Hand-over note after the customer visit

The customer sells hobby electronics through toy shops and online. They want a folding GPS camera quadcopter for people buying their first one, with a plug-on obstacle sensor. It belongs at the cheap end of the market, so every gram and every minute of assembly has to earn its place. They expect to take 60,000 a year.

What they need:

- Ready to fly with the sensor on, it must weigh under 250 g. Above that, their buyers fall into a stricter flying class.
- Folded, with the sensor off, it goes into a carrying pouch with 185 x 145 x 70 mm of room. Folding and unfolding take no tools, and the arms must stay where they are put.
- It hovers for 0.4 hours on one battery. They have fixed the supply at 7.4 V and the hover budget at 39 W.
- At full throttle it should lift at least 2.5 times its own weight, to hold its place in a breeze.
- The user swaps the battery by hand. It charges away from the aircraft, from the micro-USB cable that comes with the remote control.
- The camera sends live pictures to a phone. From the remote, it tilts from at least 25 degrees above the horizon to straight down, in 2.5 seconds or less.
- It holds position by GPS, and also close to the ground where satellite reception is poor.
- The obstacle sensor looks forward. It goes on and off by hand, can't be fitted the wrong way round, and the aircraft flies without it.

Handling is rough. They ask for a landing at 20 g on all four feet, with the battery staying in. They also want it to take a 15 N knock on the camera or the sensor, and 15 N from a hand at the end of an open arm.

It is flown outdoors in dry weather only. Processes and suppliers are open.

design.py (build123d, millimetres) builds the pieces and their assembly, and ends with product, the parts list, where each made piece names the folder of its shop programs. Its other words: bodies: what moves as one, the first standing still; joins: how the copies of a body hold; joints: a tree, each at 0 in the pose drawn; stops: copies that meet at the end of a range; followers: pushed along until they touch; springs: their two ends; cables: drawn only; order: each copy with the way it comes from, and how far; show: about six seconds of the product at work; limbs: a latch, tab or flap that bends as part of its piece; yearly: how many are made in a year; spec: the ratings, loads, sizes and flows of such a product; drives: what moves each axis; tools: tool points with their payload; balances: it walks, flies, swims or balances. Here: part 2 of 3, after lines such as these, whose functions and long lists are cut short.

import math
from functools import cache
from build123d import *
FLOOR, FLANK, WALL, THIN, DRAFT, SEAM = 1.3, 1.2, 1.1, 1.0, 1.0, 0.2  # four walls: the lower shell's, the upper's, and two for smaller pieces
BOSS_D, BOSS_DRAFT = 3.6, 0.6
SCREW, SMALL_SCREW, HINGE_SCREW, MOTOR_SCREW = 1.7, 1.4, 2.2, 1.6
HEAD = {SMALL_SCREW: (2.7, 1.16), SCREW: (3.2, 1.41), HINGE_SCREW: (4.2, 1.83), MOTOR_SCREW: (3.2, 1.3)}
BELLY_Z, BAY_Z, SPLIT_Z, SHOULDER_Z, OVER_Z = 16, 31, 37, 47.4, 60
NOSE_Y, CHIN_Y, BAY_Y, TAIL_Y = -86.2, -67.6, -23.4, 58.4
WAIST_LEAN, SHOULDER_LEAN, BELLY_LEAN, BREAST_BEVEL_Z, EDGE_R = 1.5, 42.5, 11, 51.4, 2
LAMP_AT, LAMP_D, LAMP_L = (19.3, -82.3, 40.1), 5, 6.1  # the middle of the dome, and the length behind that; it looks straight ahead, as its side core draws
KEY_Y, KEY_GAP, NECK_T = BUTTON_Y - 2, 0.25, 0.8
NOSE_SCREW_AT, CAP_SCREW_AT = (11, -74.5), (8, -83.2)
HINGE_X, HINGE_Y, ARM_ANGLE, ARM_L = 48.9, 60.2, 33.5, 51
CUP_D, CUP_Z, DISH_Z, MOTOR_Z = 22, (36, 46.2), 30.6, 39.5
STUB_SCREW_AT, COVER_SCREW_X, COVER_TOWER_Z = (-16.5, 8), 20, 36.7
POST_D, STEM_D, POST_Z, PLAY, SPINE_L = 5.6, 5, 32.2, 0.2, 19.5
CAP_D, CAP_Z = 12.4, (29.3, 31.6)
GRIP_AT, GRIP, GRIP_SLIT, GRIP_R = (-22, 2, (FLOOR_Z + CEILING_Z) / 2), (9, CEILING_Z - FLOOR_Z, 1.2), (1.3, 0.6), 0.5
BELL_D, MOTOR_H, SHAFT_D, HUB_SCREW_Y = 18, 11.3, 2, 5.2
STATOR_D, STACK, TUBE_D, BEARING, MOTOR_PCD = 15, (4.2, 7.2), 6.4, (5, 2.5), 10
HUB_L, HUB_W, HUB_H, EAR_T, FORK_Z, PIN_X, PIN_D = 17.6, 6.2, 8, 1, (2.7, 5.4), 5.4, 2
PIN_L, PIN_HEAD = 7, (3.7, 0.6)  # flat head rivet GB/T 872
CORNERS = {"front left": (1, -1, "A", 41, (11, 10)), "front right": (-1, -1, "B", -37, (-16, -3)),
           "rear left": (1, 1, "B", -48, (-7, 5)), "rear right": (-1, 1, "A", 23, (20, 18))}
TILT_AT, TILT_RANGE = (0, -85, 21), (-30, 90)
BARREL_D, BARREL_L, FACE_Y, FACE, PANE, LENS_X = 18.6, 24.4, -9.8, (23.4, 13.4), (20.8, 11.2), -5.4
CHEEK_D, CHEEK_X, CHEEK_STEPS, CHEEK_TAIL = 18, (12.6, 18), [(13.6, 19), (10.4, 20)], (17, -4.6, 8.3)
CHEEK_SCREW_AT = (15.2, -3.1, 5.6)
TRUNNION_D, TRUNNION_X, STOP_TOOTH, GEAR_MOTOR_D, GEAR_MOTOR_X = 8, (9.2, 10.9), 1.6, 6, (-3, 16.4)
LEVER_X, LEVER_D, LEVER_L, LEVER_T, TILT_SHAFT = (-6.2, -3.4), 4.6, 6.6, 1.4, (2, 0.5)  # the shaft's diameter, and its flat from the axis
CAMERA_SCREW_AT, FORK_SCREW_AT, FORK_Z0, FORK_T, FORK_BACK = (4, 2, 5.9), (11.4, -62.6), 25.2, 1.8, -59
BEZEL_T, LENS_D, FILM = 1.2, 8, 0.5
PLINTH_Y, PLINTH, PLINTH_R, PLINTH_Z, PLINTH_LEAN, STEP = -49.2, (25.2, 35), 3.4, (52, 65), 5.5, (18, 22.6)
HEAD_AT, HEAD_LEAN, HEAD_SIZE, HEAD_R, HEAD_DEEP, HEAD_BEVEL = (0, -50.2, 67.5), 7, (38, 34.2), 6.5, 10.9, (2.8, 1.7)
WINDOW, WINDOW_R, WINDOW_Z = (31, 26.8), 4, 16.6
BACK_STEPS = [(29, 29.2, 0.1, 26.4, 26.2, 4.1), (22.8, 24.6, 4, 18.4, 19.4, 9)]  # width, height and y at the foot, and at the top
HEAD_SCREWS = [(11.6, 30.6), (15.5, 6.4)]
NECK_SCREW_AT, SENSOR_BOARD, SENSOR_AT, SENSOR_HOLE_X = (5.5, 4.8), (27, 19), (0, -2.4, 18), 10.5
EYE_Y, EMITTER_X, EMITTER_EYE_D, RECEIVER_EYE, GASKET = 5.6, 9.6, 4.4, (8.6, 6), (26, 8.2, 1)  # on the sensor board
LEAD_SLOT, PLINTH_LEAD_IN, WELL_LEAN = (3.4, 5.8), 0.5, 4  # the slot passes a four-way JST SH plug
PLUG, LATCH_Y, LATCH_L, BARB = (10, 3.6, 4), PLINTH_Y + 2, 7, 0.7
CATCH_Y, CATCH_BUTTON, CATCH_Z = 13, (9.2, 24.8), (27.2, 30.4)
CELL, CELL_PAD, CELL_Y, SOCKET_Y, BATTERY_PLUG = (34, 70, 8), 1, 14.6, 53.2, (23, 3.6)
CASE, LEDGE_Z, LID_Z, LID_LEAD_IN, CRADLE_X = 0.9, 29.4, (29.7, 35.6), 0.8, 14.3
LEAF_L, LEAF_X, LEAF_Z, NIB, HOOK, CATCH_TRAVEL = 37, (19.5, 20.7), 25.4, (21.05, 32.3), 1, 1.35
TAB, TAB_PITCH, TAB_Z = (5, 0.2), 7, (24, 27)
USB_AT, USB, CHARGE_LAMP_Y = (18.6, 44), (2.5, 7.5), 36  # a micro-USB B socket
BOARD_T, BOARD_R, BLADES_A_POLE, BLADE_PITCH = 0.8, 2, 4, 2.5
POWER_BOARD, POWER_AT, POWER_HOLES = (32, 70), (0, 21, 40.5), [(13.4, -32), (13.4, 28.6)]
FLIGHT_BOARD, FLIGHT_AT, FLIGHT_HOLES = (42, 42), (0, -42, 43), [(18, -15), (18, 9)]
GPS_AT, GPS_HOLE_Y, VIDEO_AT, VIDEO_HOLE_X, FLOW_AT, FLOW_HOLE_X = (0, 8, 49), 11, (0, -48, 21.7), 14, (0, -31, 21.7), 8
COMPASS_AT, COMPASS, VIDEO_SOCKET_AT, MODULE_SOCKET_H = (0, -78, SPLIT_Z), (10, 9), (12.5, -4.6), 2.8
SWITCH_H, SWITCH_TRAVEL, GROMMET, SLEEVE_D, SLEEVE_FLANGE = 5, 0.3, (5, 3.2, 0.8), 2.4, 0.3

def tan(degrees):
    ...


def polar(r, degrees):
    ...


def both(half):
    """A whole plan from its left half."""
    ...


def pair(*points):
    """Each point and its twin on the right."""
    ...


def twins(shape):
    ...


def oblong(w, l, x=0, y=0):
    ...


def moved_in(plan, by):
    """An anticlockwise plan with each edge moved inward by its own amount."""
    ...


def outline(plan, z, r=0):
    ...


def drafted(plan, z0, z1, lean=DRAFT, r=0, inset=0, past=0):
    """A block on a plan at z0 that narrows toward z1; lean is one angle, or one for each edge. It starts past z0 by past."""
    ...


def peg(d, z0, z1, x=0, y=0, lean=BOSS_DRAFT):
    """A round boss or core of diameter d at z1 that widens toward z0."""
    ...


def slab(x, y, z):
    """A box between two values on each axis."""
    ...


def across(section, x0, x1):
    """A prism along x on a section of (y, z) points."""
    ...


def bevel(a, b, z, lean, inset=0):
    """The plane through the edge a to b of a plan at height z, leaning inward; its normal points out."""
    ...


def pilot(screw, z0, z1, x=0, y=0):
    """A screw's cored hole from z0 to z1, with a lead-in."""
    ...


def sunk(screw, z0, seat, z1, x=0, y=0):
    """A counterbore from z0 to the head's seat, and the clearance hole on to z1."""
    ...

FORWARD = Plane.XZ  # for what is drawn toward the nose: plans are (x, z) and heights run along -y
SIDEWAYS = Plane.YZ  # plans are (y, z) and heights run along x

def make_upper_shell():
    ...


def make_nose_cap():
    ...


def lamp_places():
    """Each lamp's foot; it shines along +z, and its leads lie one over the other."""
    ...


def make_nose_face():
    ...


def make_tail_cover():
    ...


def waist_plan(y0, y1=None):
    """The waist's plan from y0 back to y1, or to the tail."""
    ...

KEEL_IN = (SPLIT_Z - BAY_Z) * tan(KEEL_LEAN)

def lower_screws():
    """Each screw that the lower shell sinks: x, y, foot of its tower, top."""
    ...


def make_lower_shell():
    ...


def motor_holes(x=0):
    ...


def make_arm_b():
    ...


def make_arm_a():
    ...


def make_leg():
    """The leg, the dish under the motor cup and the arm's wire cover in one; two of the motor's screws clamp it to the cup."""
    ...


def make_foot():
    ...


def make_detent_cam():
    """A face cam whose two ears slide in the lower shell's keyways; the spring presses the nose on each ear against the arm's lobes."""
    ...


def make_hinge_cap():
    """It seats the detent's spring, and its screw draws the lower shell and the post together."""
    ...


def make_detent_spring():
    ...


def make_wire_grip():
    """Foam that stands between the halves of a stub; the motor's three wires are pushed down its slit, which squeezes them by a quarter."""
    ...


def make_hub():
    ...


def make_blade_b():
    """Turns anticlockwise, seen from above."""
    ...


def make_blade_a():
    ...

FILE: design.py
def make_blade_pin():
    with BuildPart() as pin:
        with BuildSketch():
            Circle(PIN_D / 2)
        extrude(amount=PIN_L)
        chamfer(pin.faces().sort_by(Axis.Z)[-1].edges(), 0.2)
        with BuildSketch():
            Circle(PIN_HEAD[0] / 2)
        extrude(amount=-PIN_HEAD[1])
    return pin.part


# ---------------------------------------------------------------- outrunner 1503, bought
def make_motor_base():
    with BuildPart() as base:
        with BuildSketch():
            Circle(TUBE_D / 2 + 1)
            with PolarLocations(MOTOR_PCD / 2 - 1, 3):
                SlotOverall(7, 4.2)
            with PolarLocations(MOTOR_PCD / 2, 3):
                Circle(MOTOR_SCREW / 2, mode=Mode.SUBTRACT)
        extrude(amount=2.4)
        add(peg(TUBE_D, 1, MOTOR_H - 2.6, lean=0))
        add([peg(BEARING[0] - 1, -1, MOTOR_H, lean=0), peg(BEARING[0], -1, 1 + BEARING[1], lean=0), peg(BEARING[0], MOTOR_H - 2.6 - BEARING[1], MOTOR_H, lean=0)], mode=Mode.SUBTRACT)
    return base.part


def make_motor_bearing():
    with BuildPart() as bearing:
        with BuildSketch():
            Circle(BEARING[0] / 2)
            Circle(SHAFT_D / 2 + 0.02, mode=Mode.SUBTRACT)
        extrude(amount=BEARING[1])
    return bearing.part


def make_motor_stator():
    with BuildPart() as stator:
        with BuildSketch(Plane.XY.offset(STACK[0])):
            Circle(STATOR_D / 2)
            Circle(STATOR_D / 2 - 0.7, mode=Mode.SUBTRACT)
            with PolarLocations(STATOR_D / 2, 9, 20):
                Rectangle(3, 1.2, mode=Mode.SUBTRACT)
            with PolarLocations(5.2, 9):
                Rectangle(3.6, 1.2)
            Circle(TUBE_D / 2 + 0.8)
            Circle(TUBE_D / 2, mode=Mode.SUBTRACT)
        extrude(amount=STACK[1] - STACK[0])
    return stator.part


def make_motor_coils():
    with BuildPart() as coil:
        with BuildSketch(SIDEWAYS.offset(4.1)):
            with Locations((0, sum(STACK) / 2)):
                RectangleRounded(2.8, 5.2, 1.1)
                Rectangle(1.2, STACK[1] - STACK[0], mode=Mode.SUBTRACT)
        extrude(amount=2.5)
    with BuildPart() as coils:
        with PolarLocations(0, 9):
            add(coil.part)
        with BuildSketch(Plane.XY.offset(STACK[0] - 0.9)):  # the turns that run from coil to coil
            Circle(4.8)
            Circle(4.2, mode=Mode.SUBTRACT)
        extrude(amount=0.6)
    return coils.part


def make_motor_magnets():
    with BuildPart() as magnets:
        with BuildSketch(Plane.XY.offset(STACK[0] - 0.5)):
            Circle(BELL_D / 2 - 0.5)
            Circle(STATOR_D / 2 + 0.25, mode=Mode.SUBTRACT)
            with PolarLocations(STATOR_D / 2 + 0.3, 12):
                Rectangle(1, 0.6, mode=Mode.SUBTRACT)
        extrude(amount=STACK[1] - STACK[0] + 1)
    return magnets.part


def make_motor_bell():
    with BuildPart() as bell:
        add(peg(BELL_D, 3, MOTOR_H, lean=0))
        fillet(bell.faces().sort_by(Axis.Z)[-1].edges(), 0.6)
        add(peg(BELL_D - 1, 2, MOTOR_H - 1.6, lean=0), mode=Mode.SUBTRACT)
        with BuildSketch(Plane.XY.offset(MOTOR_H - 2)) as windows:
            Circle(BELL_D / 2 - 0.9)
            Circle(3.6, mode=Mode.SUBTRACT)
            Rectangle(BELL_D, 3, mode=Mode.SUBTRACT)
            Rectangle(3.4, BELL_D, mode=Mode.SUBTRACT)
            fillet(windows.vertices(), 0.8)
            with GridLocations(0, 2 * HUB_SCREW_Y, 1, 2):
                Circle(MOTOR_SCREW / 2)
        extrude(amount=3, mode=Mode.SUBTRACT)
        add([peg(SHAFT_D, 0.1, MOTOR_H + 4, lean=0), peg(3, MOTOR_H - 2.55, MOTOR_H - 1, lean=0), peg(3.4, 0.6, 0.95, lean=0)])  # shaft, collar and clip
    return bell.part


# ---------------------------------------------------------------- camera
@cache
def camera_body(way, inset=0):
    """The front (way 1) or back (way -1) half of the housing: a barrel, with a snout at the front."""
    past = 1 if inset else 0
    with BuildPart() as body:
        add(SIDEWAYS * peg(BARREL_D - 2 * inset, -BARREL_L, BARREL_L, lean=0))
        add(FORWARD * drafted(oblong(BARREL_L, 30), 0, -FACE_Y - inset - BEZEL_T * past if way > 0 else -12, inset=inset, past=past), mode=Mode.INTERSECT)
        if way > 0:
            snout = FORWARD * drafted(oblong(*FACE), -FACE_Y - inset - BEZEL_T * past, 2.5, [-16, -8, -16, -8], r=3.2, inset=inset)
            add((snout if inset else snout.fillet(0.5, snout.faces().sort_by(Axis.Y)[0].edges())) & FORWARD * drafted(oblong(BARREL_L, 30), 0, 12, inset=inset))
    return body.part


def camera_screws():
    x, _, z = CAMERA_SCREW_AT
    return [(x, z), (x, -z)]


def trunnion_bore():
    return SIDEWAYS * peg(TRUNNION_D + 0.1, -BARREL_L, BARREL_L, lean=0)


def make_camera_front():
    with BuildPart() as front:
        add(camera_body(1))
        add([camera_body(1, WALL), trunnion_bore()], mode=Mode.SUBTRACT)
        with BuildSketch(FORWARD.offset(-FACE_Y)):
            RectangleRounded(PANE[0] + 0.2, PANE[1] + 0.2, 2.3)
        extrude(amount=-BEZEL_T, mode=Mode.SUBTRACT)
        add([FORWARD * peg(BOSS_D - 0.6, 10, 0, *p) & camera_body(1, WALL / 2) for p in camera_screws()])
        add([FORWARD * peg(LENS_D + 0.1, 7, 11, LENS_X, 0, 0), *(FORWARD * pilot(SMALL_SCREW, 0, 4, *p) for p in camera_screws())], mode=Mode.SUBTRACT)
    return front.part


def make_camera_back():
    seat = CAMERA_SCREW_AT[1]
    with BuildPart() as back:
        add(camera_body(-1))
        add([camera_body(-1, WALL), trunnion_bore()], mode=Mode.SUBTRACT)
        add([FORWARD * peg(4.9, -10, 0, *p) & camera_body(-1, 0.3) for p in camera_screws()])
        # a slotted rib holds the tilt lever's blade 0.04 tight
        middle, wall = sum(LEVER_X) / 2, -BARREL_D / 2 + 0.7
        add(FORWARD * drafted(oblong(2, 5.6, middle), 2.2 - LEVER_L, wall, -0.6))
        add(FORWARD * drafted(oblong(4, LEVER_T - 0.04, middle), 0, -LEVER_L - PLAY, 0), mode=Mode.SUBTRACT)
        # a tooth meets the ends of the left trunnion's cut-out, and stops the tilt
        x0, x1, x2 = TRUNNION_X[0] + 0.1, TRUNNION_X[1] - PLAY, BARREL_L / 2 - WALL / 2
        add([FORWARD * drafted(oblong(x - x0, STOP_TOOTH, (x + x0) / 2), -r - PLAY, wall, -0.5) for x, r in ((x1, GEAR_MOTOR_D / 2), (x2, TRUNNION_D / 2))])
        add([FORWARD * sunk(SMALL_SCREW, -10, -seat, 1, *p) for p in camera_screws()], mode=Mode.SUBTRACT)
    return back.part


def make_camera_bezel():
    with BuildPart() as bezel:
        with BuildSketch():
            RectangleRounded(*PANE, 2.2)
            with Locations((LENS_X, 0)):
                Circle(LENS_D / 2 + 0.05, mode=Mode.SUBTRACT)
        extrude(amount=BEZEL_T)
    return bezel.part


def make_camera_module():
    """It looks along +z; its shoulder is on z = 0."""
    with BuildPart() as module:
        with BuildSketch():
            Rectangle(8.5, 8.5)
        extrude(amount=-3.2)
        add(peg(LENS_D, 0, WALL + BEZEL_T - 0.1, lean=0))
    return module.part


def make_gear_motor():
    with BuildPart() as motor:
        add(SIDEWAYS * peg(GEAR_MOTOR_D, *GEAR_MOTOR_X, lean=0))
        chamfer(motor.edges().filter_by(GeomType.CIRCLE), 0.3)
        add(SIDEWAYS * peg(2.1, GEAR_MOTOR_X[0] + 2.1, GEAR_MOTOR_X[0], lean=0), mode=Mode.SUBTRACT)
    return motor.part


def make_gear_motor_shaft():
    d, flat = TILT_SHAFT
    with BuildPart() as shaft:
        add(SIDEWAYS * peg(d, GEAR_MOTOR_X[0] + 2, LEVER_X[0], lean=0))
        add(slab((LEVER_X[1], LEVER_X[0] - 1), (-d, d), (flat, d)), mode=Mode.SUBTRACT)
    return shaft.part


def make_tilt_lever():
    """Pressed on the flatted shaft up to its shoulder, 0.06 tight; its blade turns the camera."""
    d, flat = TILT_SHAFT
    with BuildPart() as lever:
        with BuildSketch(SIDEWAYS.offset(LEVER_X[0])):
            Circle(LEVER_D / 2)
            Polygon(*((y, -z) for z, y in both([(LEVER_T / 2, 0), (LEVER_T / 2, LEVER_L - 0.6), (LEVER_T / 2 - 0.2, LEVER_L)])), align=None)
            with BuildSketch(mode=Mode.SUBTRACT):
                Circle(d / 2 - 0.03)
                with Locations((0, flat - 0.03)):
                    Rectangle(d, d, align=(Align.CENTER, Align.MIN), mode=Mode.SUBTRACT)
        extrude(amount=LEVER_X[1] - LEVER_X[0])
    return lever.part


@cache
def cheek_body(inset=0):
    """A drum with a tail toward the chin, open toward the camera and at the tail's end."""
    (x0, x1), (length, low, high) = CHEEK_X, CHEEK_TAIL
    past = 1 if inset else 0
    tail = [(0, low), (length + 2 * past + inset, low), (length + 2 * past + inset, high), (0, high)]
    with BuildPart() as body:
        add(SIDEWAYS * peg(CHEEK_D - 0.2 - 2 * inset, x0 - past, x1 - inset, lean=DRAFT))
        fillet(body.faces().sort_by(Axis.X)[-1].edges(), 1.3 - inset)
        add(SIDEWAYS * drafted(tail, x0, x1 - inset - 0.4, inset=inset, past=past))
        for d, x in CHEEK_STEPS[:1] if inset else CHEEK_STEPS:
            add(SIDEWAYS * peg(d - 2 * inset, x1 - 2, x - inset, lean=5))
            if not inset:
                fillet(body.faces().sort_by(Axis.X)[-1].edges(), 0.4)
    return body.part


def cheek_screw_hole(out=12):
    x, y, z = CHEEK_SCREW_AT
    return FORWARD * sunk(SMALL_SCREW, out, -y, -y - THIN - 0.3, x, z)


def make_left_cheek():
    y = CHEEK_SCREW_AT[1]
    with BuildPart() as cheek:
        add(cheek_body())
        add(cheek_body(WALL), mode=Mode.SUBTRACT)
        # the trunnion is slit toward the tail, for the leads
        tip, root = TRUNNION_X[0], CHEEK_STEPS[-1][1] - WALL / 2
        add(SIDEWAYS * peg(TRUNNION_D - 0.1, root, tip, lean=0.5))
        # three ribs take the camera's end float, and the trunnion's tip is cut out for the range of the tilt
        add([Rot(angle, 0, 0) * (SIDEWAYS * drafted(oblong(1.8, THIN, TRUNNION_D / 2 + 0.4), CHEEK_STEPS[0][1] - WALL / 2, (BARREL_L + PLAY) / 2, 0.5)) for angle in (180, 240, 300)])
        sweep = [(0, 0), polar(8, TILT_RANGE[0]), polar(12, sum(TILT_RANGE) / 2), polar(8, TILT_RANGE[1])]
        add(SIDEWAYS * drafted(sweep, TRUNNION_X[1], tip - 1, 0, inset=-STOP_TOOTH / 2 - 0.02), mode=Mode.SUBTRACT)
        add(SIDEWAYS * drafted([(y + THIN, 2.6), (y + THIN, 9), (-9, 9), (-9, 2.6)], CHEEK_X[1] + 0.5, CHEEK_X[0], 0.6) & cheek_body(WALL / 2))
        # the gear motor is pushed home on a shoulder
        add([SIDEWAYS * peg(d, 8, x, lean=0.5) for d, x in ((GEAR_MOTOR_D + 0.04, GEAR_MOTOR_X[1]), (GEAR_MOTOR_D - 1.6, CHEEK_STEPS[-1][1] - WALL))], mode=Mode.SUBTRACT)
        add([SIDEWAYS * drafted(oblong(4, 2.6, 3.5), 8, CHEEK_STEPS[0][1] - WALL, 0.6), cheek_screw_hole()], mode=Mode.SUBTRACT)
    return cheek.part


def make_right_cheek():
    with BuildPart() as cheek:
        add(make_left_cheek().mirror(Plane.YZ))
    return cheek.part


def prong_holes():
    x, y, z = CHEEK_SCREW_AT
    tip = -TILT_AT[1] - y - THIN
    return twins(FORWARD * pilot(SMALL_SCREW, tip, tip - 4.6, x, TILT_AT[2] + z))


def make_camera_fork():
    """A foot in the chin, a plate that closes it, and a prong into each cheek."""
    x, y, z = CHEEK_SCREW_AT
    tip, back, top = TILT_AT[1] + y + THIN, FORK_BACK, TILT_AT[2] + z + 1.4
    with BuildPart() as fork:
        with BuildSketch(Plane.XY.offset(FORK_Z0)):
            with Locations((0, (CHIN_Y + back) / 2)):
                Rectangle(2 * x, back - CHIN_Y)
            with Locations(*pair(FORK_SCREW_AT)):
                Circle(SCREW / 2 + 0.1, mode=Mode.SUBTRACT)
        extrude(amount=FORK_T)
        # the prongs deepen toward the chin, and a wall joins their heels
        prong = [(tip, FORK_Z0), (TILT_AT[1] + 5, FORK_Z0), (CHIN_Y - 3, FORK_Z0 - 2.4), (CHIN_Y + 3, FORK_Z0 - 2.4), (back, FORK_Z0), (back, top), (tip, top)]
        add([*twins(across(prong, x - 1.8, x + 1.2)), slab((-x, x), (back - THIN, back), (FORK_Z0, top))])
        # the plate ties the prongs together; under them it leaves the leads a way
        add([drafted(oblong(2 * half, FLOOR, 0, CHIN_Y + 0.5), FORK_Z0, z1, 0.6) for half, z1 in ((CHEEK_X[1], SPLIT_Z - WALL - SEAM), (CHEEK_X[0], BELLY_Z + FLOOR + SEAM))])
        add(prong_holes(), mode=Mode.SUBTRACT)
    return fork.part


# ---------------------------------------------------------------- obstacle sensor
HEAD_PLACE = Pos(*HEAD_AT) * Rot(-HEAD_LEAN, 0, 0)
HEAD_PLAN = oblong(*HEAD_SIZE, 0, HEAD_SIZE[1] / 2)


@cache
def head_body(inset=0):
    side, deep = HEAD_BEVEL
    levels = [(-1 if inset else 0, inset), (HEAD_DEEP - deep - inset * 0.55, inset + 0.16), (HEAD_DEEP - inset * (1 + FILM / WALL), inset * 0.2 + side)]
    return FORWARD * Solid.make_loft([outline(moved_in(HEAD_PLAN, [by] * 4), y, HEAD_R - by * 0.7) for y, by in levels], ruled=True)

def make_head_front():
    with BuildPart() as front:
        add(head_body())
        add(head_body(THIN), mode=Mode.SUBTRACT)
        with BuildSketch(FORWARD.offset(HEAD_DEEP)):
            with Locations((0, WINDOW_Z)):
                RectangleRounded(WINDOW[0] + 0.2, WINDOW[1] + 0.2, WINDOW_R + 0.1)
        extrude(amount=-FILM, mode=Mode.SUBTRACT)
        # a barrel for each diode and one for the receiver, all sealed on the board by a gasket that they squeeze by 0.3
        z, seal, front_wall = SENSOR_AT[2] + EYE_Y, BOARD_T - SENSOR_AT[1] + GASKET[2] - 0.3, HEAD_DEEP - FILM - THIN / 2
        eye, diodes = oblong(*RECEIVER_EYE, 0, z), pair((EMITTER_X, z))
        add([FORWARD * drafted(eye, seal, front_wall, -0.5, r=2, inset=-0.9), *(FORWARD * peg(EMITTER_EYE_D + 2, front_wall, seal, *p) for p in diodes)])
        add([FORWARD * drafted(eye, seal, HEAD_DEEP, 0.5, r=2), *(FORWARD * peg(EMITTER_EYE_D, seal, HEAD_DEEP, *p) for p in diodes)], mode=Mode.SUBTRACT)
        add([FORWARD * peg(BOSS_D - 0.6, HEAD_DEEP, THIN + 0.4, *p) & head_body(THIN / 2) for p in pair(*HEAD_SCREWS)])
        add([FORWARD * pilot(SMALL_SCREW, THIN + 0.4, HEAD_DEEP - 2.4, *p) for p in pair(*HEAD_SCREWS)], mode=Mode.SUBTRACT)
    return front.part


def make_head_window():
    with BuildPart() as window:
        with BuildSketch():
            RectangleRounded(*WINDOW, WINDOW_R)
        extrude(amount=FILM)
    return window.part


def make_sensor_gasket():
    """Black foam with a sticky back."""
    with BuildPart() as gasket:
        with BuildSketch():
            RectangleRounded(*GASKET[:2], 2)
            RectangleRounded(*RECEIVER_EYE, 2, mode=Mode.SUBTRACT)
            with GridLocations(2 * EMITTER_X, 0, 2, 1):
                Circle(EMITTER_EYE_D / 2, mode=Mode.SUBTRACT)
        extrude(amount=GASKET[2])
    return gasket.part


def hump(inset=0):
    """The two steps of the head's back."""
    steps = []
    for w0, h0, y0, w1, h1, y1 in BACK_STEPS:
        leans = [0.5, *(math.degrees(math.atan(d / (y1 - y0))) for d in ((w0 - w1) / 2, h0 - h1, (w0 - w1) / 2))]
        floor = inset * 2.2
        roof = h0 - inset * 0.7 * (h0 - h1 > y1 - y0)  # the grooved slope is thicker
        plan = [(-w0 / 2, floor - inset), (w0 / 2, floor - inset), (w0 / 2, roof), (-w0 / 2, roof)]
        steps.append(FORWARD * drafted(plan, -y0, inset * FLANK - y1, leans, r=1.4, inset=inset, past=2.8 if inset else 0))
    return steps[0].fuse(steps[1])


def neck_holes():
    x, y = NECK_SCREW_AT
    return [*(pilot(SCREW, 0, 5.6, *p) for p in pair((x, y))), drafted(oblong(*LEAD_SLOT, 0, y), 0, 2.4, 0.5, r=0.6)]


def make_head_back():
    w0, h0, y0, w1, h1, y1 = BACK_STEPS[1]
    with BuildPart() as back:
        add([FORWARD * drafted(HEAD_PLAN, THIN + 0.4, -0.3, 2, r=HEAD_R + 0.3, inset=THIN + 0.12), hump()])
        add(hump(THIN), mode=Mode.SUBTRACT)
        # four grooves across the hump's slope
        for k in range(4):
            share = (k + 0.9) / 4.8
            y, z = y0 + (y1 - y0) * share, h0 + (h1 - h0) * share
            half = (w0 + (w1 - w0) * share) / 2 - 1.6
            add(across([(y - 0.3, z + 0.6), (y - 0.3, z - 0.15), (y + 0.6, z - 0.2), (y + 0.6, z + 0.6)], -half, half), mode=Mode.SUBTRACT)
        add([FORWARD * drafted(oblong(BOSS_D, 5.4, x, 3.9), 0.5 - y1, 1.9 - y) for x, y in pair(NECK_SCREW_AT)])
        posts = pair((SENSOR_HOLE_X, SENSOR_AT[2]))
        add([FORWARD * peg(BOSS_D - 0.6, -y1, -SENSOR_AT[1], *p) & hump(THIN / 2) for p in posts])
        add([FORWARD * pilot(SMALL_SCREW, -SENSOR_AT[1], -SENSOR_AT[1] - 4.6, *p) for p in posts], mode=Mode.SUBTRACT)
        add([*neck_holes(), *(FORWARD * sunk(SMALL_SCREW, -6, 0.4, 3, *p) for p in pair(*HEAD_SCREWS))], mode=Mode.SUBTRACT)
    return back.part


@cache
def plinth_body(inset=0):
    past = 1 if inset else 0
    base = drafted(oblong(*PLINTH, 0, PLINTH_Y), PLINTH_Z[0], PLINTH_Z[1] - inset, PLINTH_LEAN, r=PLINTH_R, inset=inset, past=past)
    base = base.chamfer(1.6 - inset * 0.6, None, base.faces().sort_by(Axis.Z)[-1].edges())
    step = drafted(oblong(*STEP, 0, PLINTH_Y), PLINTH_Z[1], PLINTH_Z[1] + 6, 6, r=1.6, inset=inset, past=WALL + past / 2)
    return base.fuse(step.split(Plane(HEAD_PLACE).offset(-inset), Keep.BOTTOM))


def plinth_holes():
    x, y = NECK_SCREW_AT
    y, z = (HEAD_PLACE * Pos(0, y, -THIN / 2)).position.Y, PLINTH_Z[1]
    return [*(peg(SCREW + 0.4, z, z + 5, *p, 0) for p in pair((x, y))), drafted(oblong(*LEAD_SLOT, 0, y), z, z + 5, -0.5, r=0.6)]


def make_plinth():
    side, z0 = PLINTH[0] / 2, PLINTH_Z[0]
    with BuildPart() as plinth:
        add(plinth_body())
        chamfer(plinth.faces().sort_by(Axis.Z)[0].edges(), PLINTH_LEAD_IN)
        add(plinth_body(THIN), mode=Mode.SUBTRACT)
        # notches along the step, grip ribs on the sides
        with BuildSketch(Plane.XY.offset(PLINTH_Z[1] + 0.1)):
            with Locations((0, PLINTH_Y)), GridLocations(2, STEP[1] + 0.2, 8, 2):
                RegularPolygon(0.55, 4)
        extrude(amount=5, mode=Mode.SUBTRACT)
        for z in (56.6, 58.3, 60, 61.7):  # steps, without undercut
            x = side - (z - z0) * tan(PLINTH_LEAN)
            add(twins(drafted(oblong(0.6, 9, x - 0.3, PLINTH_Y), z, z + 1.6, 0.7)))
        # a latch under each side, square where it holds, freed by squeezing the ribs; both are off centre, so the plug goes in one way round only
        low = z0 - FLANK
        hook = [(side - THIN, z0 + 0.7), (side - THIN, low - 2), (side - 0.3, low - 2), (side + BARB, low - 0.6), (side + BARB, low - 0.05), (side, low - 0.05), (side, z0), (side - 0.1, z0 + 0.7)]
        with BuildSketch(FORWARD.offset(-LATCH_Y)):
            Polygon(*hook, align=None)
            mirror(about=Plane.YZ)
        extrude(amount=LATCH_L / 2, both=True)
        # two notched ribs carry the plug
        add([drafted(oblong(THIN, 12, x, PLINTH_Y), z0 + 1.2, PLINTH_Z[1] + 4, -0.5) & plinth_body(THIN / 2) for x in (2.4, -2.4)])
        add(drafted(oblong(PLUG[0], PLUG[1] + 0.06, 0, PLINTH_Y), z0 + PLUG[2], z0, -0.5), mode=Mode.SUBTRACT)
        add(plinth_holes(), mode=Mode.SUBTRACT)
    return plinth.part


def make_sensor_plug():
    """Four pins at 2 mm pitch, pointing down from z = 0."""
    with BuildPart() as plug:
        with BuildSketch():
            Rectangle(*PLUG[:2])
        extrude(amount=PLUG[2])
        with BuildSketch():
            with GridLocations(2, 0, 4, 1):
                Rectangle(0.5, 0.5)
        extrude(amount=-3.2)
    return plug.part


def make_sensor_socket():
    with BuildPart() as socket:
        with BuildSketch():
            Rectangle(*PLUG[:2])
        extrude(amount=-PLUG[2])
        with BuildSketch(Plane.XY.offset(-FLANK)):
            Rectangle(PLUG[0] + 4, PLUG[1] + 3)
        extrude(amount=-0.8)
        with BuildSketch():
            with GridLocations(2, 0, 4, 1):
                Rectangle(0.6, 0.6)
        extrude(amount=-3.4, mode=Mode.SUBTRACT)
        with GridLocations(2, 0, 4, 1):
            add(peg(0.8, 0, -0.5, lean=45), mode=Mode.SUBTRACT)
    return socket.part


# ---------------------------------------------------------------- battery
@cache
def belly(inset=0):
    past = 1 if inset else 0
    plan = moved_in(waist_plan(BAY_Y + SEAM), [KEEL_IN + 0.04] * 5 + [0])
    body = drafted(plan, BAY_Z - SEAM, BELLY_Z + inset, [BELLY_LEAN] * 5 + [DRAFT], inset=inset, past=past)
    body = body.split(bevel((20, TAIL_Y - 2), (-20, TAIL_Y - 2), 23, -30, inset), Keep.BOTTOM)
    return body.fillet(2.5 - inset, [e for e in body.faces().sort_by(Axis.Z)[0].edges() if e.length > 60])


def button_notches():
    return twins(drafted(oblong(6, CATCH_BUTTON[0] + 0.7, 23, CATCH_Y), BAY_Z, CATCH_Z[0] - SEAM))


def hook_notches():
    """The lid's pockets for the catches; the back of each stops its catch."""
    return twins(drafted(oblong(9, 11, LEAF_X[0] - CATCH_TRAVEL + 4.5, CATCH_Y), LID_Z[0], LID_Z[1] + 1, 0.6, past=1))


def lid_plan(inset=0):
    return moved_in(waist_plan(BAY_Y + SEAM), [KEEL_IN + FLANK + SEAM + inset] * 5 + [0.05 + inset])


def front_seat():
    """The tray's front wall is cut down to the ledge, and the lid stands on it."""
    return Pos(0, -2) * belly(THIN) & slab((-30, 30), (BAY_Y - 2, BAY_Y + 2), (LEDGE_Z, OVER_Z))


def make_battery_tray():
    beside, stop = CELL[0] / 2 + 0.25, LEAF_X[0] - CATCH_TRAVEL
    with BuildPart() as tray:
        add(belly())
        add([belly(THIN), front_seat()], mode=Mode.SUBTRACT)
        # a ledge runs round under the lid's skirt, and carries the energy director of the ultrasonic weld
        room = drafted(moved_in(lid_plan(), [CASE] * 5 + [0.3]), LEDGE_Z, BELLY_Z, 0.6, past=1)
        add((belly(THIN / 2) & slab((-30, 30), (BAY_Y, TAIL_Y), (BELLY_Z, LEDGE_Z))) - room)
        flanks = [[outline(lid_plan(by), z, 1.4 - by) for by, z in ((CASE / 2 + way * 0.3, LEDGE_Z), (CASE / 2 + way * 0.05, LID_Z[0]))] for way in (-1, 1)]
        add(Solid.make_loft(flanks[0], ruled=True) - Solid.make_loft(flanks[1], ruled=True))
        # ribs hold the cells and carry the protection board; two on each side are slotted for the catch's leaf
        ends, cradle = (CATCH_Y - LEAF_L / 2 + 1, CATCH_Y + LEAF_L / 2 - 1), LEDGE_Z - BOARD_T
        ribs = [drafted(oblong(8, CASE, beside + 4.05, y), z, BELLY_Z, -0.5) for y, z in ((-14, cradle), (ends[0], LEDGE_Z), (ends[1], LEDGE_Z), (USB_AT[1], cradle))]
        ribs += [drafted(oblong(CASE, 4, 10, CELL_Y - CELL[1] / 2 - 2.3), cradle, BELLY_Z, -0.5), drafted(oblong(CASE, 8, CRADLE_X, CELL_Y + CELL[1] / 2 + 4.3), cradle, BELLY_Z, -0.5)]
        # a wall on two buttresses stops each catch short of the cells
        ribs += [drafted(oblong(stop - beside, 8, (stop + beside) / 2, CATCH_Y), LEDGE_Z, BELLY_Z, -0.5)]
        ribs += [drafted(oblong(6, CASE, stop + 2.5, CATCH_Y + y), LEAF_Z - PLAY, BELLY_Z, -0.5) for y in (3, -3)]
        add([twin & belly(THIN / 2) for rib in ribs for twin in twins(rib)])
        for y in ends:
            add(twins(drafted(oblong(LEAF_X[1] - LEAF_X[0] + 0.2, 3, sum(LEAF_X) / 2, y), LEDGE_Z + 0.1, LEAF_Z, 0.6)), mode=Mode.SUBTRACT)
        add(button_notches(), mode=Mode.SUBTRACT)
    return tray.part


def lid_body(inset=0):
    """The chamfer leads the pack into the bay."""
    body = drafted(lid_plan(), LID_Z[0], LID_Z[1] - inset, r=1.4, inset=inset, past=1 if inset else 0)
    return body.chamfer(LID_LEAD_IN - inset * 0.55, None, body.faces().sort_by(Axis.Z)[-1].edges())


def make_battery_lid():
    """A closed lid. It is drawn on the energy director's tip, and sinks 0.25 in welding"""
    beside, roof = CELL[0] / 2 + 0.25, LID_Z[1] - CASE / 2
    with BuildPart() as lid:
        add(lid_body())
        add(lid_body(CASE), mode=Mode.SUBTRACT)
        # two ribs on each side shut the leaves in, and a pocket takes the hook
        ribs = [drafted(oblong(5, CASE, beside + 2.6, CATCH_Y + y * (LEAF_L / 2 - 1)), LID_Z[0], roof, -0.5) for y in (1, -1)]
        ribs += [drafted(oblong(6, 11 + 2 * THIN, beside + 3, CATCH_Y), LID_Z[0], roof, -0.5)]
        ribs += [drafted(oblong(CASE, 6, CRADLE_X, SOCKET_Y + 1), LID_Z[0], roof, -0.5)]  # this holds the socket down as the plug leaves it
        add([twin & lid_body(CASE / 2) for rib in ribs for twin in twins(rib)])
        add(hook_notches(), mode=Mode.SUBTRACT)
        # openings for the blade socket, and for the charging socket and its lamp
        with BuildSketch(Plane.XY.offset(LID_Z[1])):
            with Locations((0, SOCKET_Y)):
                Rectangle(BATTERY_PLUG[0] + PLAY, BATTERY_PLUG[1] + PLAY)
            with Locations(USB_AT):
                RectangleRounded(USB[0] + PLAY, USB[1] + PLAY, 0.5)
            with Locations((USB_AT[0], CHARGE_LAMP_Y)):
                Circle(1 + PLAY / 2)
        extrude(amount=-CASE - 0.5, mode=Mode.SUBTRACT)
    return lid.part


def make_battery_catch():
    """A leaf held at both ends; pressing the ribbed button draws the hook off the bay's nib."""
    (x0, x1), (width, out), top = LEAF_X, CATCH_BUTTON, NIB[1] + 2.2
    with BuildPart() as catch:
        with BuildSketch(SIDEWAYS.offset(x0)):
            with Locations((0, LEAF_Z)):
                Rectangle(LEAF_L, LEDGE_Z - 0.1 - LEAF_Z, align=(Align.CENTER, Align.MIN))
                Rectangle(width, CATCH_Z[1] - LEAF_Z, align=(Align.CENTER, Align.MIN))
                Rectangle(7, top - LEAF_Z, align=(Align.CENTER, Align.MIN))
        extrude(amount=x1 - x0)
        add(SIDEWAYS * drafted(oblong(width, CATCH_Z[1] - CATCH_Z[0], 0, sum(CATCH_Z) / 2), x1, out, r=0.5))
        with BuildSketch(Plane.XY.offset(CATCH_Z[0] - 1)):
            with Locations((out + 0.1, 0)), GridLocations(0, 1.5, 1, 5):
                RegularPolygon(0.65, 4)
        extrude(amount=5, mode=Mode.SUBTRACT)
        with BuildSketch(FORWARD):
            Polygon((x1, NIB[1] + 0.05), (NIB[0] + HOOK, NIB[1] + 0.05), (NIB[0] + HOOK, NIB[1] + 0.5), (x1, top), align=None)
        extrude(amount=3.5, both=True)
    return catch.part


def make_cell():
    with BuildPart() as cell:
        with BuildSketch(FORWARD):
            with Locations((0, CELL[2] / 2)):
                RectangleRounded(CELL[0], CELL[2], 2)
        extrude(amount=CELL[1] / 2, both=True)
    return cell.part


def make_cell_pad():
    with BuildPart() as pad:
        with BuildSketch():
            RectangleRounded(CELL[0] - 4, CELL[1] - 4, 2)
        extrude(amount=CELL_PAD)
    return pad.part


def make_cell_tab(z):
    """It leaves its cell at height z, and is soldered under the protection board."""
    (wide, thick), end, top = TAB, CELL_Y + CELL[1] / 2, LEDGE_Z - BOARD_T
    with BuildPart() as tab:
        with BuildSketch(Plane.YZ):
            Polygon((end, z), (end + 2, z), (end + 2, top - thick), (SOCKET_Y + 1.6, top - thick), (SOCKET_Y + 1.6, top), (end + 2 - thick, top), (end + 2 - thick, z + thick), (end, z + thick), align=None)
        extrude(amount=wide / 2, both=True)
    return tab.part


def make_protection_board():
    """The pack's protection board with its blade socket; a strip beside the cells carries the balancing charger, its socket and its lamp."""
    x, half, end, top = USB_AT[0], USB[0] / 2, CELL_Y + CELL[1] / 2 + 0.6, LID_Z[1] - 0.25
    with BuildPart() as board:
        with BuildSketch(Plane.XY.offset(LEDGE_Z)):
            Polygon((-15, end), (x - half, end), (x - half, CHARGE_LAMP_Y - 4), (x + half, CHARGE_LAMP_Y - 4), (x + half, SOCKET_Y - 0.6), (15, SOCKET_Y + 2.2), (-15, SOCKET_Y + 2.2), align=None)
        extrude(amount=-BOARD_T)
        with BuildSketch(Plane.XY.offset(LEDGE_Z)):
            with Locations((0, SOCKET_Y)):
                Rectangle(*BATTERY_PLUG)
            with Locations(USB_AT):
                RectangleRounded(*USB, 0.4)
            with Locations((x, CHARGE_LAMP_Y)):
                Circle(1)
        extrude(amount=top - LEDGE_Z)
        with BuildSketch(Plane.XY.offset(top)):
            with Locations((0, SOCKET_Y)), GridLocations(BLADE_PITCH, 0, 2 * BLADES_A_POLE, 1):
                Rectangle(0.6, 2.4)
            with Locations(USB_AT):
                Rectangle(1.85, 6.9)
        extrude(amount=-4, mode=Mode.SUBTRACT)
        with Locations((0, SOCKET_Y)), GridLocations(BLADE_PITCH, 0, 2 * BLADES_A_POLE, 1):
            add(drafted(oblong(1.4, 3.1), top, top - 0.5, 45), mode=Mode.SUBTRACT)
    return board.part


def make_battery_plug():
    """Eight blades at 2.5 mm pitch, four to a pole; it hangs under the power board, and its blades meet the pack only once that is in the bay."""
    high = POWER_AT[2] - LID_Z[1]
    with BuildPart() as plug:
        with BuildSketch():
            Rectangle(*BATTERY_PLUG)
        extrude(amount=-high)
        with BuildSketch():
            with GridLocations(BLADE_PITCH, 0, 2 * BLADES_A_POLE, 1):
                Rectangle(0.5, 2.2)
        extrude(amount=-high - 3.4)
    return plug.part


# ---------------------------------------------------------------- boards and modules
def bare_board(size, holes, d):
    with BuildPart() as board:
        with BuildSketch():
            RectangleRounded(*size, BOARD_R)
            with Locations(*holes):
                Circle(d / 2, mode=Mode.SUBTRACT)
        extrude(amount=BOARD_T)
    return board.part


def make_power_board():
    return bare_board(POWER_BOARD, pair(*POWER_HOLES), SCREW + 0.2)


def make_flight_board():
    return bare_board(FLIGHT_BOARD, pair(*FLIGHT_HOLES), GROMMET[1])


def make_sensor_board():
    return bare_board(SENSOR_BOARD, pair((SENSOR_HOLE_X, 0)), SMALL_SCREW + 0.2)


def make_grommet():
    outer, neck, lip = GROMMET
    with BuildPart() as grommet:
        with BuildSketch(Plane.XZ):
            with Locations((SLEEVE_D / 2, BOARD_T / 2)):
                Rectangle((outer - SLEEVE_D) / 2, BOARD_T + 2 * lip, align=(Align.MIN, Align.CENTER))
            with Locations((neck / 2, BOARD_T / 2)):
                Rectangle(outer, BOARD_T, align=(Align.MIN, Align.CENTER), mode=Mode.SUBTRACT)
        revolve(axis=Axis.Z)
    return grommet.part


def make_grommet_sleeve():
    """The screw is tightened on this; its flange carries grommet and board, and leaves the rubber squeezed by an eighth, as it is drawn."""
    with BuildPart() as sleeve:
        with BuildSketch(Plane.XY.offset(-GROMMET[2])):
            Circle(SLEEVE_D / 2)
        extrude(amount=BOARD_T + 2 * GROMMET[2])
        with BuildSketch(Plane.XY.offset(-GROMMET[2])):
            Circle(GROMMET[0] / 2)
        extrude(amount=-SLEEVE_FLANGE)
        Hole(SCREW / 2 + 0.05)
    return sleeve.part


def make_power_switch():
    with BuildPart() as switch:
        with BuildSketch():
            Rectangle(6, 6)
        extrude(amount=3.5)
        add(peg(3.6, 1.5, SWITCH_H, lean=0), mode=Mode.SUBTRACT)
    return switch.part


def make_switch_plunger():
    with BuildPart() as plunger:
        add(peg(3.5, 1.5 + SWITCH_TRAVEL, SWITCH_H, lean=0))
    return plunger.part


def make_gps_board():
    with BuildPart() as module:
        add(bare_board((18, 27), [(0, GPS_HOLE_Y), (0, -GPS_HOLE_Y)], SCREW + 0.2))
        add(slab((-8, 8), (-7, 7), (-2, 0)))  # the receiver's shield
    return module.part


def make_gps_patch():
    with BuildPart() as patch:
        with BuildSketch():
            RectangleRounded(15, 15, 1.5)
        extrude(amount=4)
        add(peg(2, 3, 4.2, 1.5, 0, 0))
    return patch.part


def make_compass_module():
    with BuildPart() as module:
        with BuildSketch():
            Rectangle(*COMPASS)
        extrude(amount=BOARD_T)
        add(slab((-1.5, 1.5), (-3, 0), (BOARD_T, BOARD_T + 0.9)))
    return module.part


def module_socket(w, x, y):
    """A socket that is plugged from above."""
    return slab((x - w / 2, x + w / 2), (y - 1.5, y + 1.5), (BOARD_T, BOARD_T + MODULE_SOCKET_H))


def make_video_module():
    with BuildPart() as module:
        add(bare_board((33, 20), pair((VIDEO_HOLE_X, 0)), SCREW + 0.2))
        add([slab((-9, 9), (-6, 5), (BOARD_T, BOARD_T + 2.2)), module_socket(8, 0, 8), *twins(module_socket(6, *VIDEO_SOCKET_AT))])
    return module.part


def make_flow_camera():
    with BuildPart() as module:
        add([bare_board((21, 10), pair((FLOW_HOLE_X, 0)), SCREW + 0.2), module_socket(8, 0, 0)])
        add([slab((-4, 4), (-4, 4), (-2.6, 0)), peg(6, -2, BELLY_Z + 0.3 - FLOW_AT[2], lean=0)])
        add(peg(2.4, BELLY_Z - FLOW_AT[2], BELLY_Z + 0.7 - FLOW_AT[2], lean=45), mode=Mode.SUBTRACT)
    return module.part


def make_lamp():
    with BuildPart() as lamp:
        with BuildSketch(Plane.XZ):
            with BuildLine():
                Polyline((LAMP_D / 2, LAMP_L), (LAMP_D / 2, 1), (2.9, 1), (2.9, 0), (0, 0), (0, LAMP_L + LAMP_D / 2))
                RadiusArc((0, LAMP_L + LAMP_D / 2), (LAMP_D / 2, LAMP_L), LAMP_D / 2)
            make_face()
        revolve(axis=Axis.Z)
        add(slab((-1.5, 1.5), (-0.25, 0.25), (-4, 0)))
    return lamp.part


def make_screw(d, length):
    """A cross-recessed pan head screw; all but the motors' form their own thread."""
    across_head, high = HEAD[d]
    tip, point = (0.2, d / 2 - 0.2) if d == MOTOR_SCREW else (0.8 * d, 0.1 * d)
    with BuildPart() as screw:
        with BuildSketch(Plane.XZ):
            Polygon((0, -length), (point, -length), (d / 2, tip - length), (d / 2, 0), (across_head / 2, 0), (across_head / 2, 0.5 * high), (across_head * 0.33, high), (0, high), align=None)
        revolve(axis=Axis.Z)
        with BuildSketch(Plane.XY.offset(high)):
            Rectangle(across_head * 0.55, 0.4)
            Rectangle(0.4, across_head * 0.55)
        extrude(amount=-high * 0.6, mode=Mode.SUBTRACT)
    return screw.part


# ---------------------------------------------------------------- places
DOWN, AHEAD, ASTERN = Rot(180, 0, 0), Rot(90, 0, 0), Rot(-90, 0, 0)  # where a screw's head looks
TILT, OUTWARD = Pos(*TILT_AT), {"A": -1, "B": 1}
ARMS, ROTORS, BLADES = {}, {}, {}
for corner, (side, end, hand, hub_angle, swings) in CORNERS.items():
    ARMS[corner] = Pos(side * HINGE_X, end * HINGE_Y) * Rot(0, 0, end * (90 - side * (90 - ARM_ANGLE)))
    ROTORS[corner] = Pos((ARMS[corner] * Pos(ARM_L, 0, MOTOR_Z)).position) * Rot(0, 0, hub_angle)
    BLADES[corner] = [ROTORS[corner] * Rot(0, 0, 180 * k) * Pos(PIN_X, 0, MOTOR_H + sum(FORK_Z) / 2) * Rot(0, 0, swing) for k, swing in enumerate(swings)]
MOTORS = [arm * Pos(ARM_L, 0, MOTOR_Z) for arm in ARMS.values()]
HUBS = [rotor * Pos(0, 0, MOTOR_H) for rotor in ROTORS.values()]
SENSOR = HEAD_PLACE * Pos(*SENSOR_AT) * AHEAD
FLIGHT = Pos(*FLIGHT_AT) * Pos(0, 0, BOARD_T) * Rot(0, 180, 0)  # its parts and sockets face down, its key up
FLIGHT_POSTS = [(x, FLIGHT_AT[1] + y) for x, y in pair(*FLIGHT_HOLES)]


def handed(hand):
    return [corner for corner in CORNERS if CORNERS[corner][2] == hand]


if __name__ == "__main__":
    arm_a, arm_b, leg, foot, cam, spring, cap = make_arm_a(), make_arm_b(), make_leg(), make_foot(), make_detent_cam(), make_detent_spring(), make_hinge_cap()
    base, bearing, stator, coils, bell, magnets = make_motor_base(), make_motor_bearing(), make_motor_stator(), make_motor_coils(), make_motor_bell(), make_motor_magnets()
    hub, blade_a, blade_b, pin = make_hub(), make_blade_a(), make_blade_b(), make_blade_pin()
    catch, cell, grommet, sleeve, grip, lamp = make_battery_catch(), make_cell(), make_grommet(), make_grommet_sleeve(), make_wire_grip(), make_lamp()
    lower_tab, upper_tab = (make_cell_tab(z) for z in TAB_Z)
    long_screw, short_screw, small_screw = make_screw(SCREW, 6), make_screw(SCREW, 5), make_screw(SMALL_SCREW, 5)
    hinge_screw, motor_screw, dish_screw = make_screw(HINGE_SCREW, 6.5), make_screw(MOTOR_SCREW, 3), make_screw(MOTOR_SCREW, 4)
    assembly = Compound(children=[
        Location() * make_lower_shell(),  # Lower shell-1
        Location() * make_upper_shell(),  # Upper shell-1
        Location() * make_nose_cap(),  # Nose cap-1
        Location() * make_nose_face(),  # Nose face-1
        Location() * make_tail_cover(),  # Tail cover-1
        *[place * lamp for place in lamp_places()],  # Lamp
        *[Pos(x, y, top - THIN) * DOWN * long_screw for x, y, _, top in lower_screws()],  # Shell screw
        *[Pos(x, y, SPLIT_Z - WALL) * DOWN * long_screw for x, y in pair(NOSE_SCREW_AT)],  # Shell screw
        *[Pos(x, y, SPLIT_Z - WALL) * DOWN * small_screw for x, y in pair(CAP_SCREW_AT)],  # Small screw
        *[ARMS[corner] * arm_a for corner in handed("A")],  # Arm A
        *[ARMS[corner] * arm_b for corner in handed("B")],  # Arm B
        *[arm * leg for arm in ARMS.values()],  # Leg
        *[arm * foot for arm in ARMS.values()],  # Foot
        *[arm * Pos(COVER_SCREW_X, 0, COVER_TOWER_Z - THIN) * DOWN * short_screw for arm in ARMS.values()],  # Leg screw
        *[arm * cam for arm in ARMS.values()],  # Detent cam
        *[arm * Pos(0, 0, CAP_Z[1]) * spring for arm in ARMS.values()],  # Detent spring
        *[arm * cap for arm in ARMS.values()],  # Hinge cap
        *[arm * Pos(0, 0, POST_Z - THIN) * DOWN * hinge_screw for arm in ARMS.values()],  # Hinge screw
        *[ARMS[corner] * Pos(GRIP_AT[0], GRIP_AT[1] * OUTWARD[CORNERS[corner][2]], GRIP_AT[2]) * Location(SIDEWAYS) * grip for corner in CORNERS],  # Wire grip
        *[motor * base for motor in MOTORS],  # Motor base
        *[motor * Pos(0, 0, z) * bearing for motor in MOTORS for z in (1, MOTOR_H - 2.6 - BEARING[1])],  # Motor bearing
        *[motor * stator for motor in MOTORS],  # Motor stator
        *[motor * coils for motor in MOTORS],  # Motor coils
        *[rotor * bell for rotor in ROTORS.values()],  # Motor bell
        *[rotor * magnets for rotor in ROTORS.values()],  # Motor magnets
        *[motor * Pos(*motor_holes()[0], -WALL) * DOWN * motor_screw for motor in MOTORS],  # Motor screw
        *[motor * Pos(*p, -WALL - THIN) * DOWN * dish_screw for motor in MOTORS for p in motor_holes()[1:]],  # Dish screw
        *[place * hub for place in HUBS],  # Hub
        *[place * Pos(0, y, EAR_T) * motor_screw for place in HUBS for y in (HUB_SCREW_Y, -HUB_SCREW_Y)],  # Hub screw
        *[place * Pos(x, 0, HUB_H - PIN_L) * pin for place in HUBS for x in (PIN_X, -PIN_X)],  # Blade pin
        *[place * blade_a for corner in handed("A") for place in BLADES[corner]],  # Blade A
        *[place * blade_b for corner in handed("B") for place in BLADES[corner]],  # Blade B
        Location() * make_camera_fork(),  # Camera fork-1
        TILT * make_left_cheek(),  # Left cheek-1
        TILT * make_right_cheek(),  # Right cheek-1
        TILT * make_camera_front(),  # Camera front-1
        TILT * make_camera_back(),  # Camera back-1
        TILT * Pos(0, FACE_Y + BEZEL_T) * AHEAD * make_camera_bezel(),  # Camera bezel-1
        TILT * Pos(LENS_X, FACE_Y + BEZEL_T + WALL) * AHEAD * make_camera_module(),  # Camera module-1
        TILT * make_gear_motor(),  # Tilt motor-1
        TILT * make_gear_motor_shaft(),  # Tilt motor shaft-1
        TILT * make_tilt_lever(),  # Tilt lever-1
        *[TILT * Pos(x, CAMERA_SCREW_AT[1], z) * ASTERN * small_screw for x, z in camera_screws()],  # Small screw
        *[TILT * Pos(*at) * AHEAD * small_screw for at in pair(CHEEK_SCREW_AT)],  # Small screw
        *[Pos(x, y, FORK_Z0 + FORK_T) * short_screw for x, y in pair(FORK_SCREW_AT)],  # Board screw
        Location() * make_plinth(),  # Plinth-1
        HEAD_PLACE * make_head_front(),  # Head front-1
        HEAD_PLACE * make_head_back(),  # Head back-1
        HEAD_PLACE * Pos(0, FILM - HEAD_DEEP, WINDOW_Z) * AHEAD * make_head_window(),  # Head window-1
        SENSOR * make_sensor_board(),  # Sensor board-1
        SENSOR * Pos(0, EYE_Y, BOARD_T) * make_sensor_gasket(),  # Sensor gasket-1
        *[SENSOR * Pos(x, 0, BOARD_T) * small_screw for x in (SENSOR_HOLE_X, -SENSOR_HOLE_X)],  # Small screw
        *[HEAD_PLACE * Pos(x, -0.4, z) * ASTERN * small_screw for x, z in pair(*HEAD_SCREWS)],  # Small screw
        *[HEAD_PLACE * Pos(x, y, -THIN) * DOWN * long_screw for x, y in pair(NECK_SCREW_AT)],  # Shell screw
        Pos(0, PLINTH_Y, PLINTH_Z[0]) * make_sensor_plug(),  # Sensor plug-1
        Pos(0, PLINTH_Y, PLINTH_Z[0]) * make_sensor_socket(),  # Sensor socket-1
        Location() * make_battery_tray(),  # Battery tray-1
        Location() * make_battery_lid(),  # Battery lid-1
        *[Pos(0, CATCH_Y) * Rot(0, 0, angle) * catch for angle in (0, 180)],  # Battery catch
        *[Pos(0, CELL_Y, BELLY_Z + THIN + k * (CELL[2] + CELL_PAD)) * cell for k in range(2)],  # Cell
        Pos(0, CELL_Y, BELLY_Z + THIN + CELL[2]) * make_cell_pad(),  # Cell pad-1
        *[Pos(k * TAB_PITCH, 0) * lower_tab for k in (1.5, 0.5)],  # Lower cell tab
        *[Pos(k * TAB_PITCH, 0) * upper_tab for k in (-0.5, -1.5)],  # Upper cell tab
        Location() * make_protection_board(),  # Protection board-1
        Pos(*POWER_AT) * make_power_board(),  # Power board-1
        Pos(0, SOCKET_Y, POWER_AT[2]) * make_battery_plug(),  # Battery plug-1
        *[Pos(*POWER_AT) * Pos(x, y, BOARD_T) * short_screw for x, y in pair(*POWER_HOLES)],  # Board screw
        FLIGHT * make_flight_board(),  # Flight board-1
        Pos(0, KEY_Y, FLIGHT_AT[2] + BOARD_T) * make_power_switch(),  # Power switch-1
        Pos(0, KEY_Y, FLIGHT_AT[2] + BOARD_T) * make_switch_plunger(),  # Switch plunger-1
        *[Pos(x, y, FLIGHT_AT[2]) * grommet for x, y in FLIGHT_POSTS],  # Grommet
        *[Pos(x, y, FLIGHT_AT[2]) * sleeve for x, y in FLIGHT_POSTS],  # Grommet sleeve

        *[Pos(x, y, FLIGHT_AT[2] - GROMMET[2] - SLEEVE_FLANGE) * DOWN * long_screw for x, y in FLIGHT_POSTS],  # Shell screw
        Pos(*GPS_AT) * make_gps_board(),  # GPS module-1
        Pos(*GPS_AT) * Pos(0, 0, BOARD_T) * make_gps_patch(),  # GPS patch-1
        *[Pos(*GPS_AT) * Pos(0, y) * DOWN * short_screw for y in (GPS_HOLE_Y, -GPS_HOLE_Y)],  # Board screw
        Pos(*COMPASS_AT) * make_compass_module(),  # Compass module-1
        Pos(*VIDEO_AT) * make_video_module(),  # Video module-1
        Pos(*FLOW_AT) * make_flow_camera(),  # Flow camera-1
        *[Pos(*at) * Pos(x, 0, BOARD_T) * short_screw for at, half in ((VIDEO_AT, VIDEO_HOLE_X), (FLOW_AT, FLOW_HOLE_X)) for x in (half, -half)],  # Board screw
    ])


# ---------------------------------------------------------------- product
def copies(name, first, last=None):
    return [f"{name}-{k}" for k in range(first, (last or first) + 1)]


def share(name, k, each):
    """The copies of a piece that belong to corner k."""
    return copies(name, k * each + 1, (k + 1) * each)


def spot(place, *point):
    return [round(v, 3) for v in (place * Pos(*point)).position]


def heading(place, *way):
    return [round(v, 4) for v in ((place * Pos(*way)).position - place.position).normalized()]


def put(names, way=None, travel=12):
    return {"put": names if isinstance(names, list) else [names], **({"from": way, "travel": travel} if way else {})}


def lead(d, colour, *points):
    """A cable through (body, point, heading); a point alone is on the frame, and heads from the one before to the next."""
    points = [p if isinstance(p[0], str) else ("frame", p, None) for p in points]
    near = lambda k: Vector(points[min(max(k, 0), len(points) - 1)][1])
    aim = lambda k: (near(k + 1) - near(k)).normalized() if k == 0 else (near(k) - near(k - 1)).normalized() if k == len(points) - 1 else (near(k + 1) - near(k)).normalized() + (near(k) - near(k - 1)).normalized()
    return {"d": d, "finish": f"{colour} plastic", "through": [[body, list(at), [round(v, 4) for v in Vector(way or aim(k)).normalized()]] for k, (body, at, way) in enumerate(points)]}


def cores(colours, rows, *points, d=0.6, layers=1):
    """A lead whose cores lie side by side. rows: the way from pin 1 to the last pin at each end; the lead twists evenly from the one to the other, and so joins pin 1 to pin 1."""
    through, origin, wide = lead(d, "", *points)["through"], (0, 0, 0), len(colours) // layers
    ways, sides = [Vector(way) for _, _, way in through], [Vector(rows[0])]
    for a, b in zip(ways, ways[1:]):
        sides.append(sides[-1].rotate(Axis(origin, a.cross(b)), a.get_angle(b)) if a.cross(b).length > 0.001 else sides[-1])
    twist = math.degrees(math.atan2(sides[-1].cross(Vector(rows[1])).dot(ways[-1]), sides[-1].dot(Vector(rows[1]))))
    sides = [side.rotate(Axis(origin, way), twist * k / (len(ways) - 1)) for k, (side, way) in enumerate(zip(sides, ways))]
    shifts = [((k % wide - (wide - 1) / 2) * d, (k // wide - (layers - 1) / 2) * d) for k in range(len(colours))]
    return [lead(d, colour, *((body, spot(Pos(Vector(at) + side * u + side.cross(Vector(way)) * v), *origin), way) for (body, at, way), side in zip(through, sides))) for colour, (u, v) in zip(colours, shifts)]


ABOVE, BELOW, FRONT, REAR, LEFT, RIGHT = [0, 0, 1], [0, 0, -1], [0, -1, 0], [0, 1, 0], [1, 0, 0], [-1, 0, 0]
HEAD_FRONT, HEAD_REAR, HEAD_UP, HEAD_DOWN = (heading(HEAD_PLACE, *way) for way in (FRONT, REAR, ABOVE, BELOW))
GREY, BLACK = "#4a4a4d plastic", "#1b1b1d plastic"
MOTOR = "brushless outrunner motor 1503, 2750 KV, 7.4 V, 6 A"
PACK = "lithium polymer pack 2S 7.4 V 2200 mAh 15 C, with protection board, thermistor, balancing USB charger and blade socket"
TILT_MOTOR = "coreless planetary gear motor 6 mm, 3 V, 700:1, 20 mN m, with slip clutch and a flatted steel shaft"
KEY = "power key, 6 mm square and 5 high, surface mount, 12 V 50 mA"
DAMPER = "damping grommet 5 x 3 for a 3.2 hole, with a brass sleeve 2.4 x 2.4 that has a flange of 5"
GPS = "GPS receiver module 3.3 V with 15 mm patch antenna"
# Solder holes of the motors' wires on the power board
PHASE_X, PHASE_Y, PHASE_PITCH = 8.4, {"front": -15.8, "rear": 11.7}, 4.5

bodies, joints, stops, followers, springs, drives, joins, cables, arm_steps, rotor_steps = {"frame": []}, [], [], [], [], [], [], [], [], []
stowage, packed = {}, {}
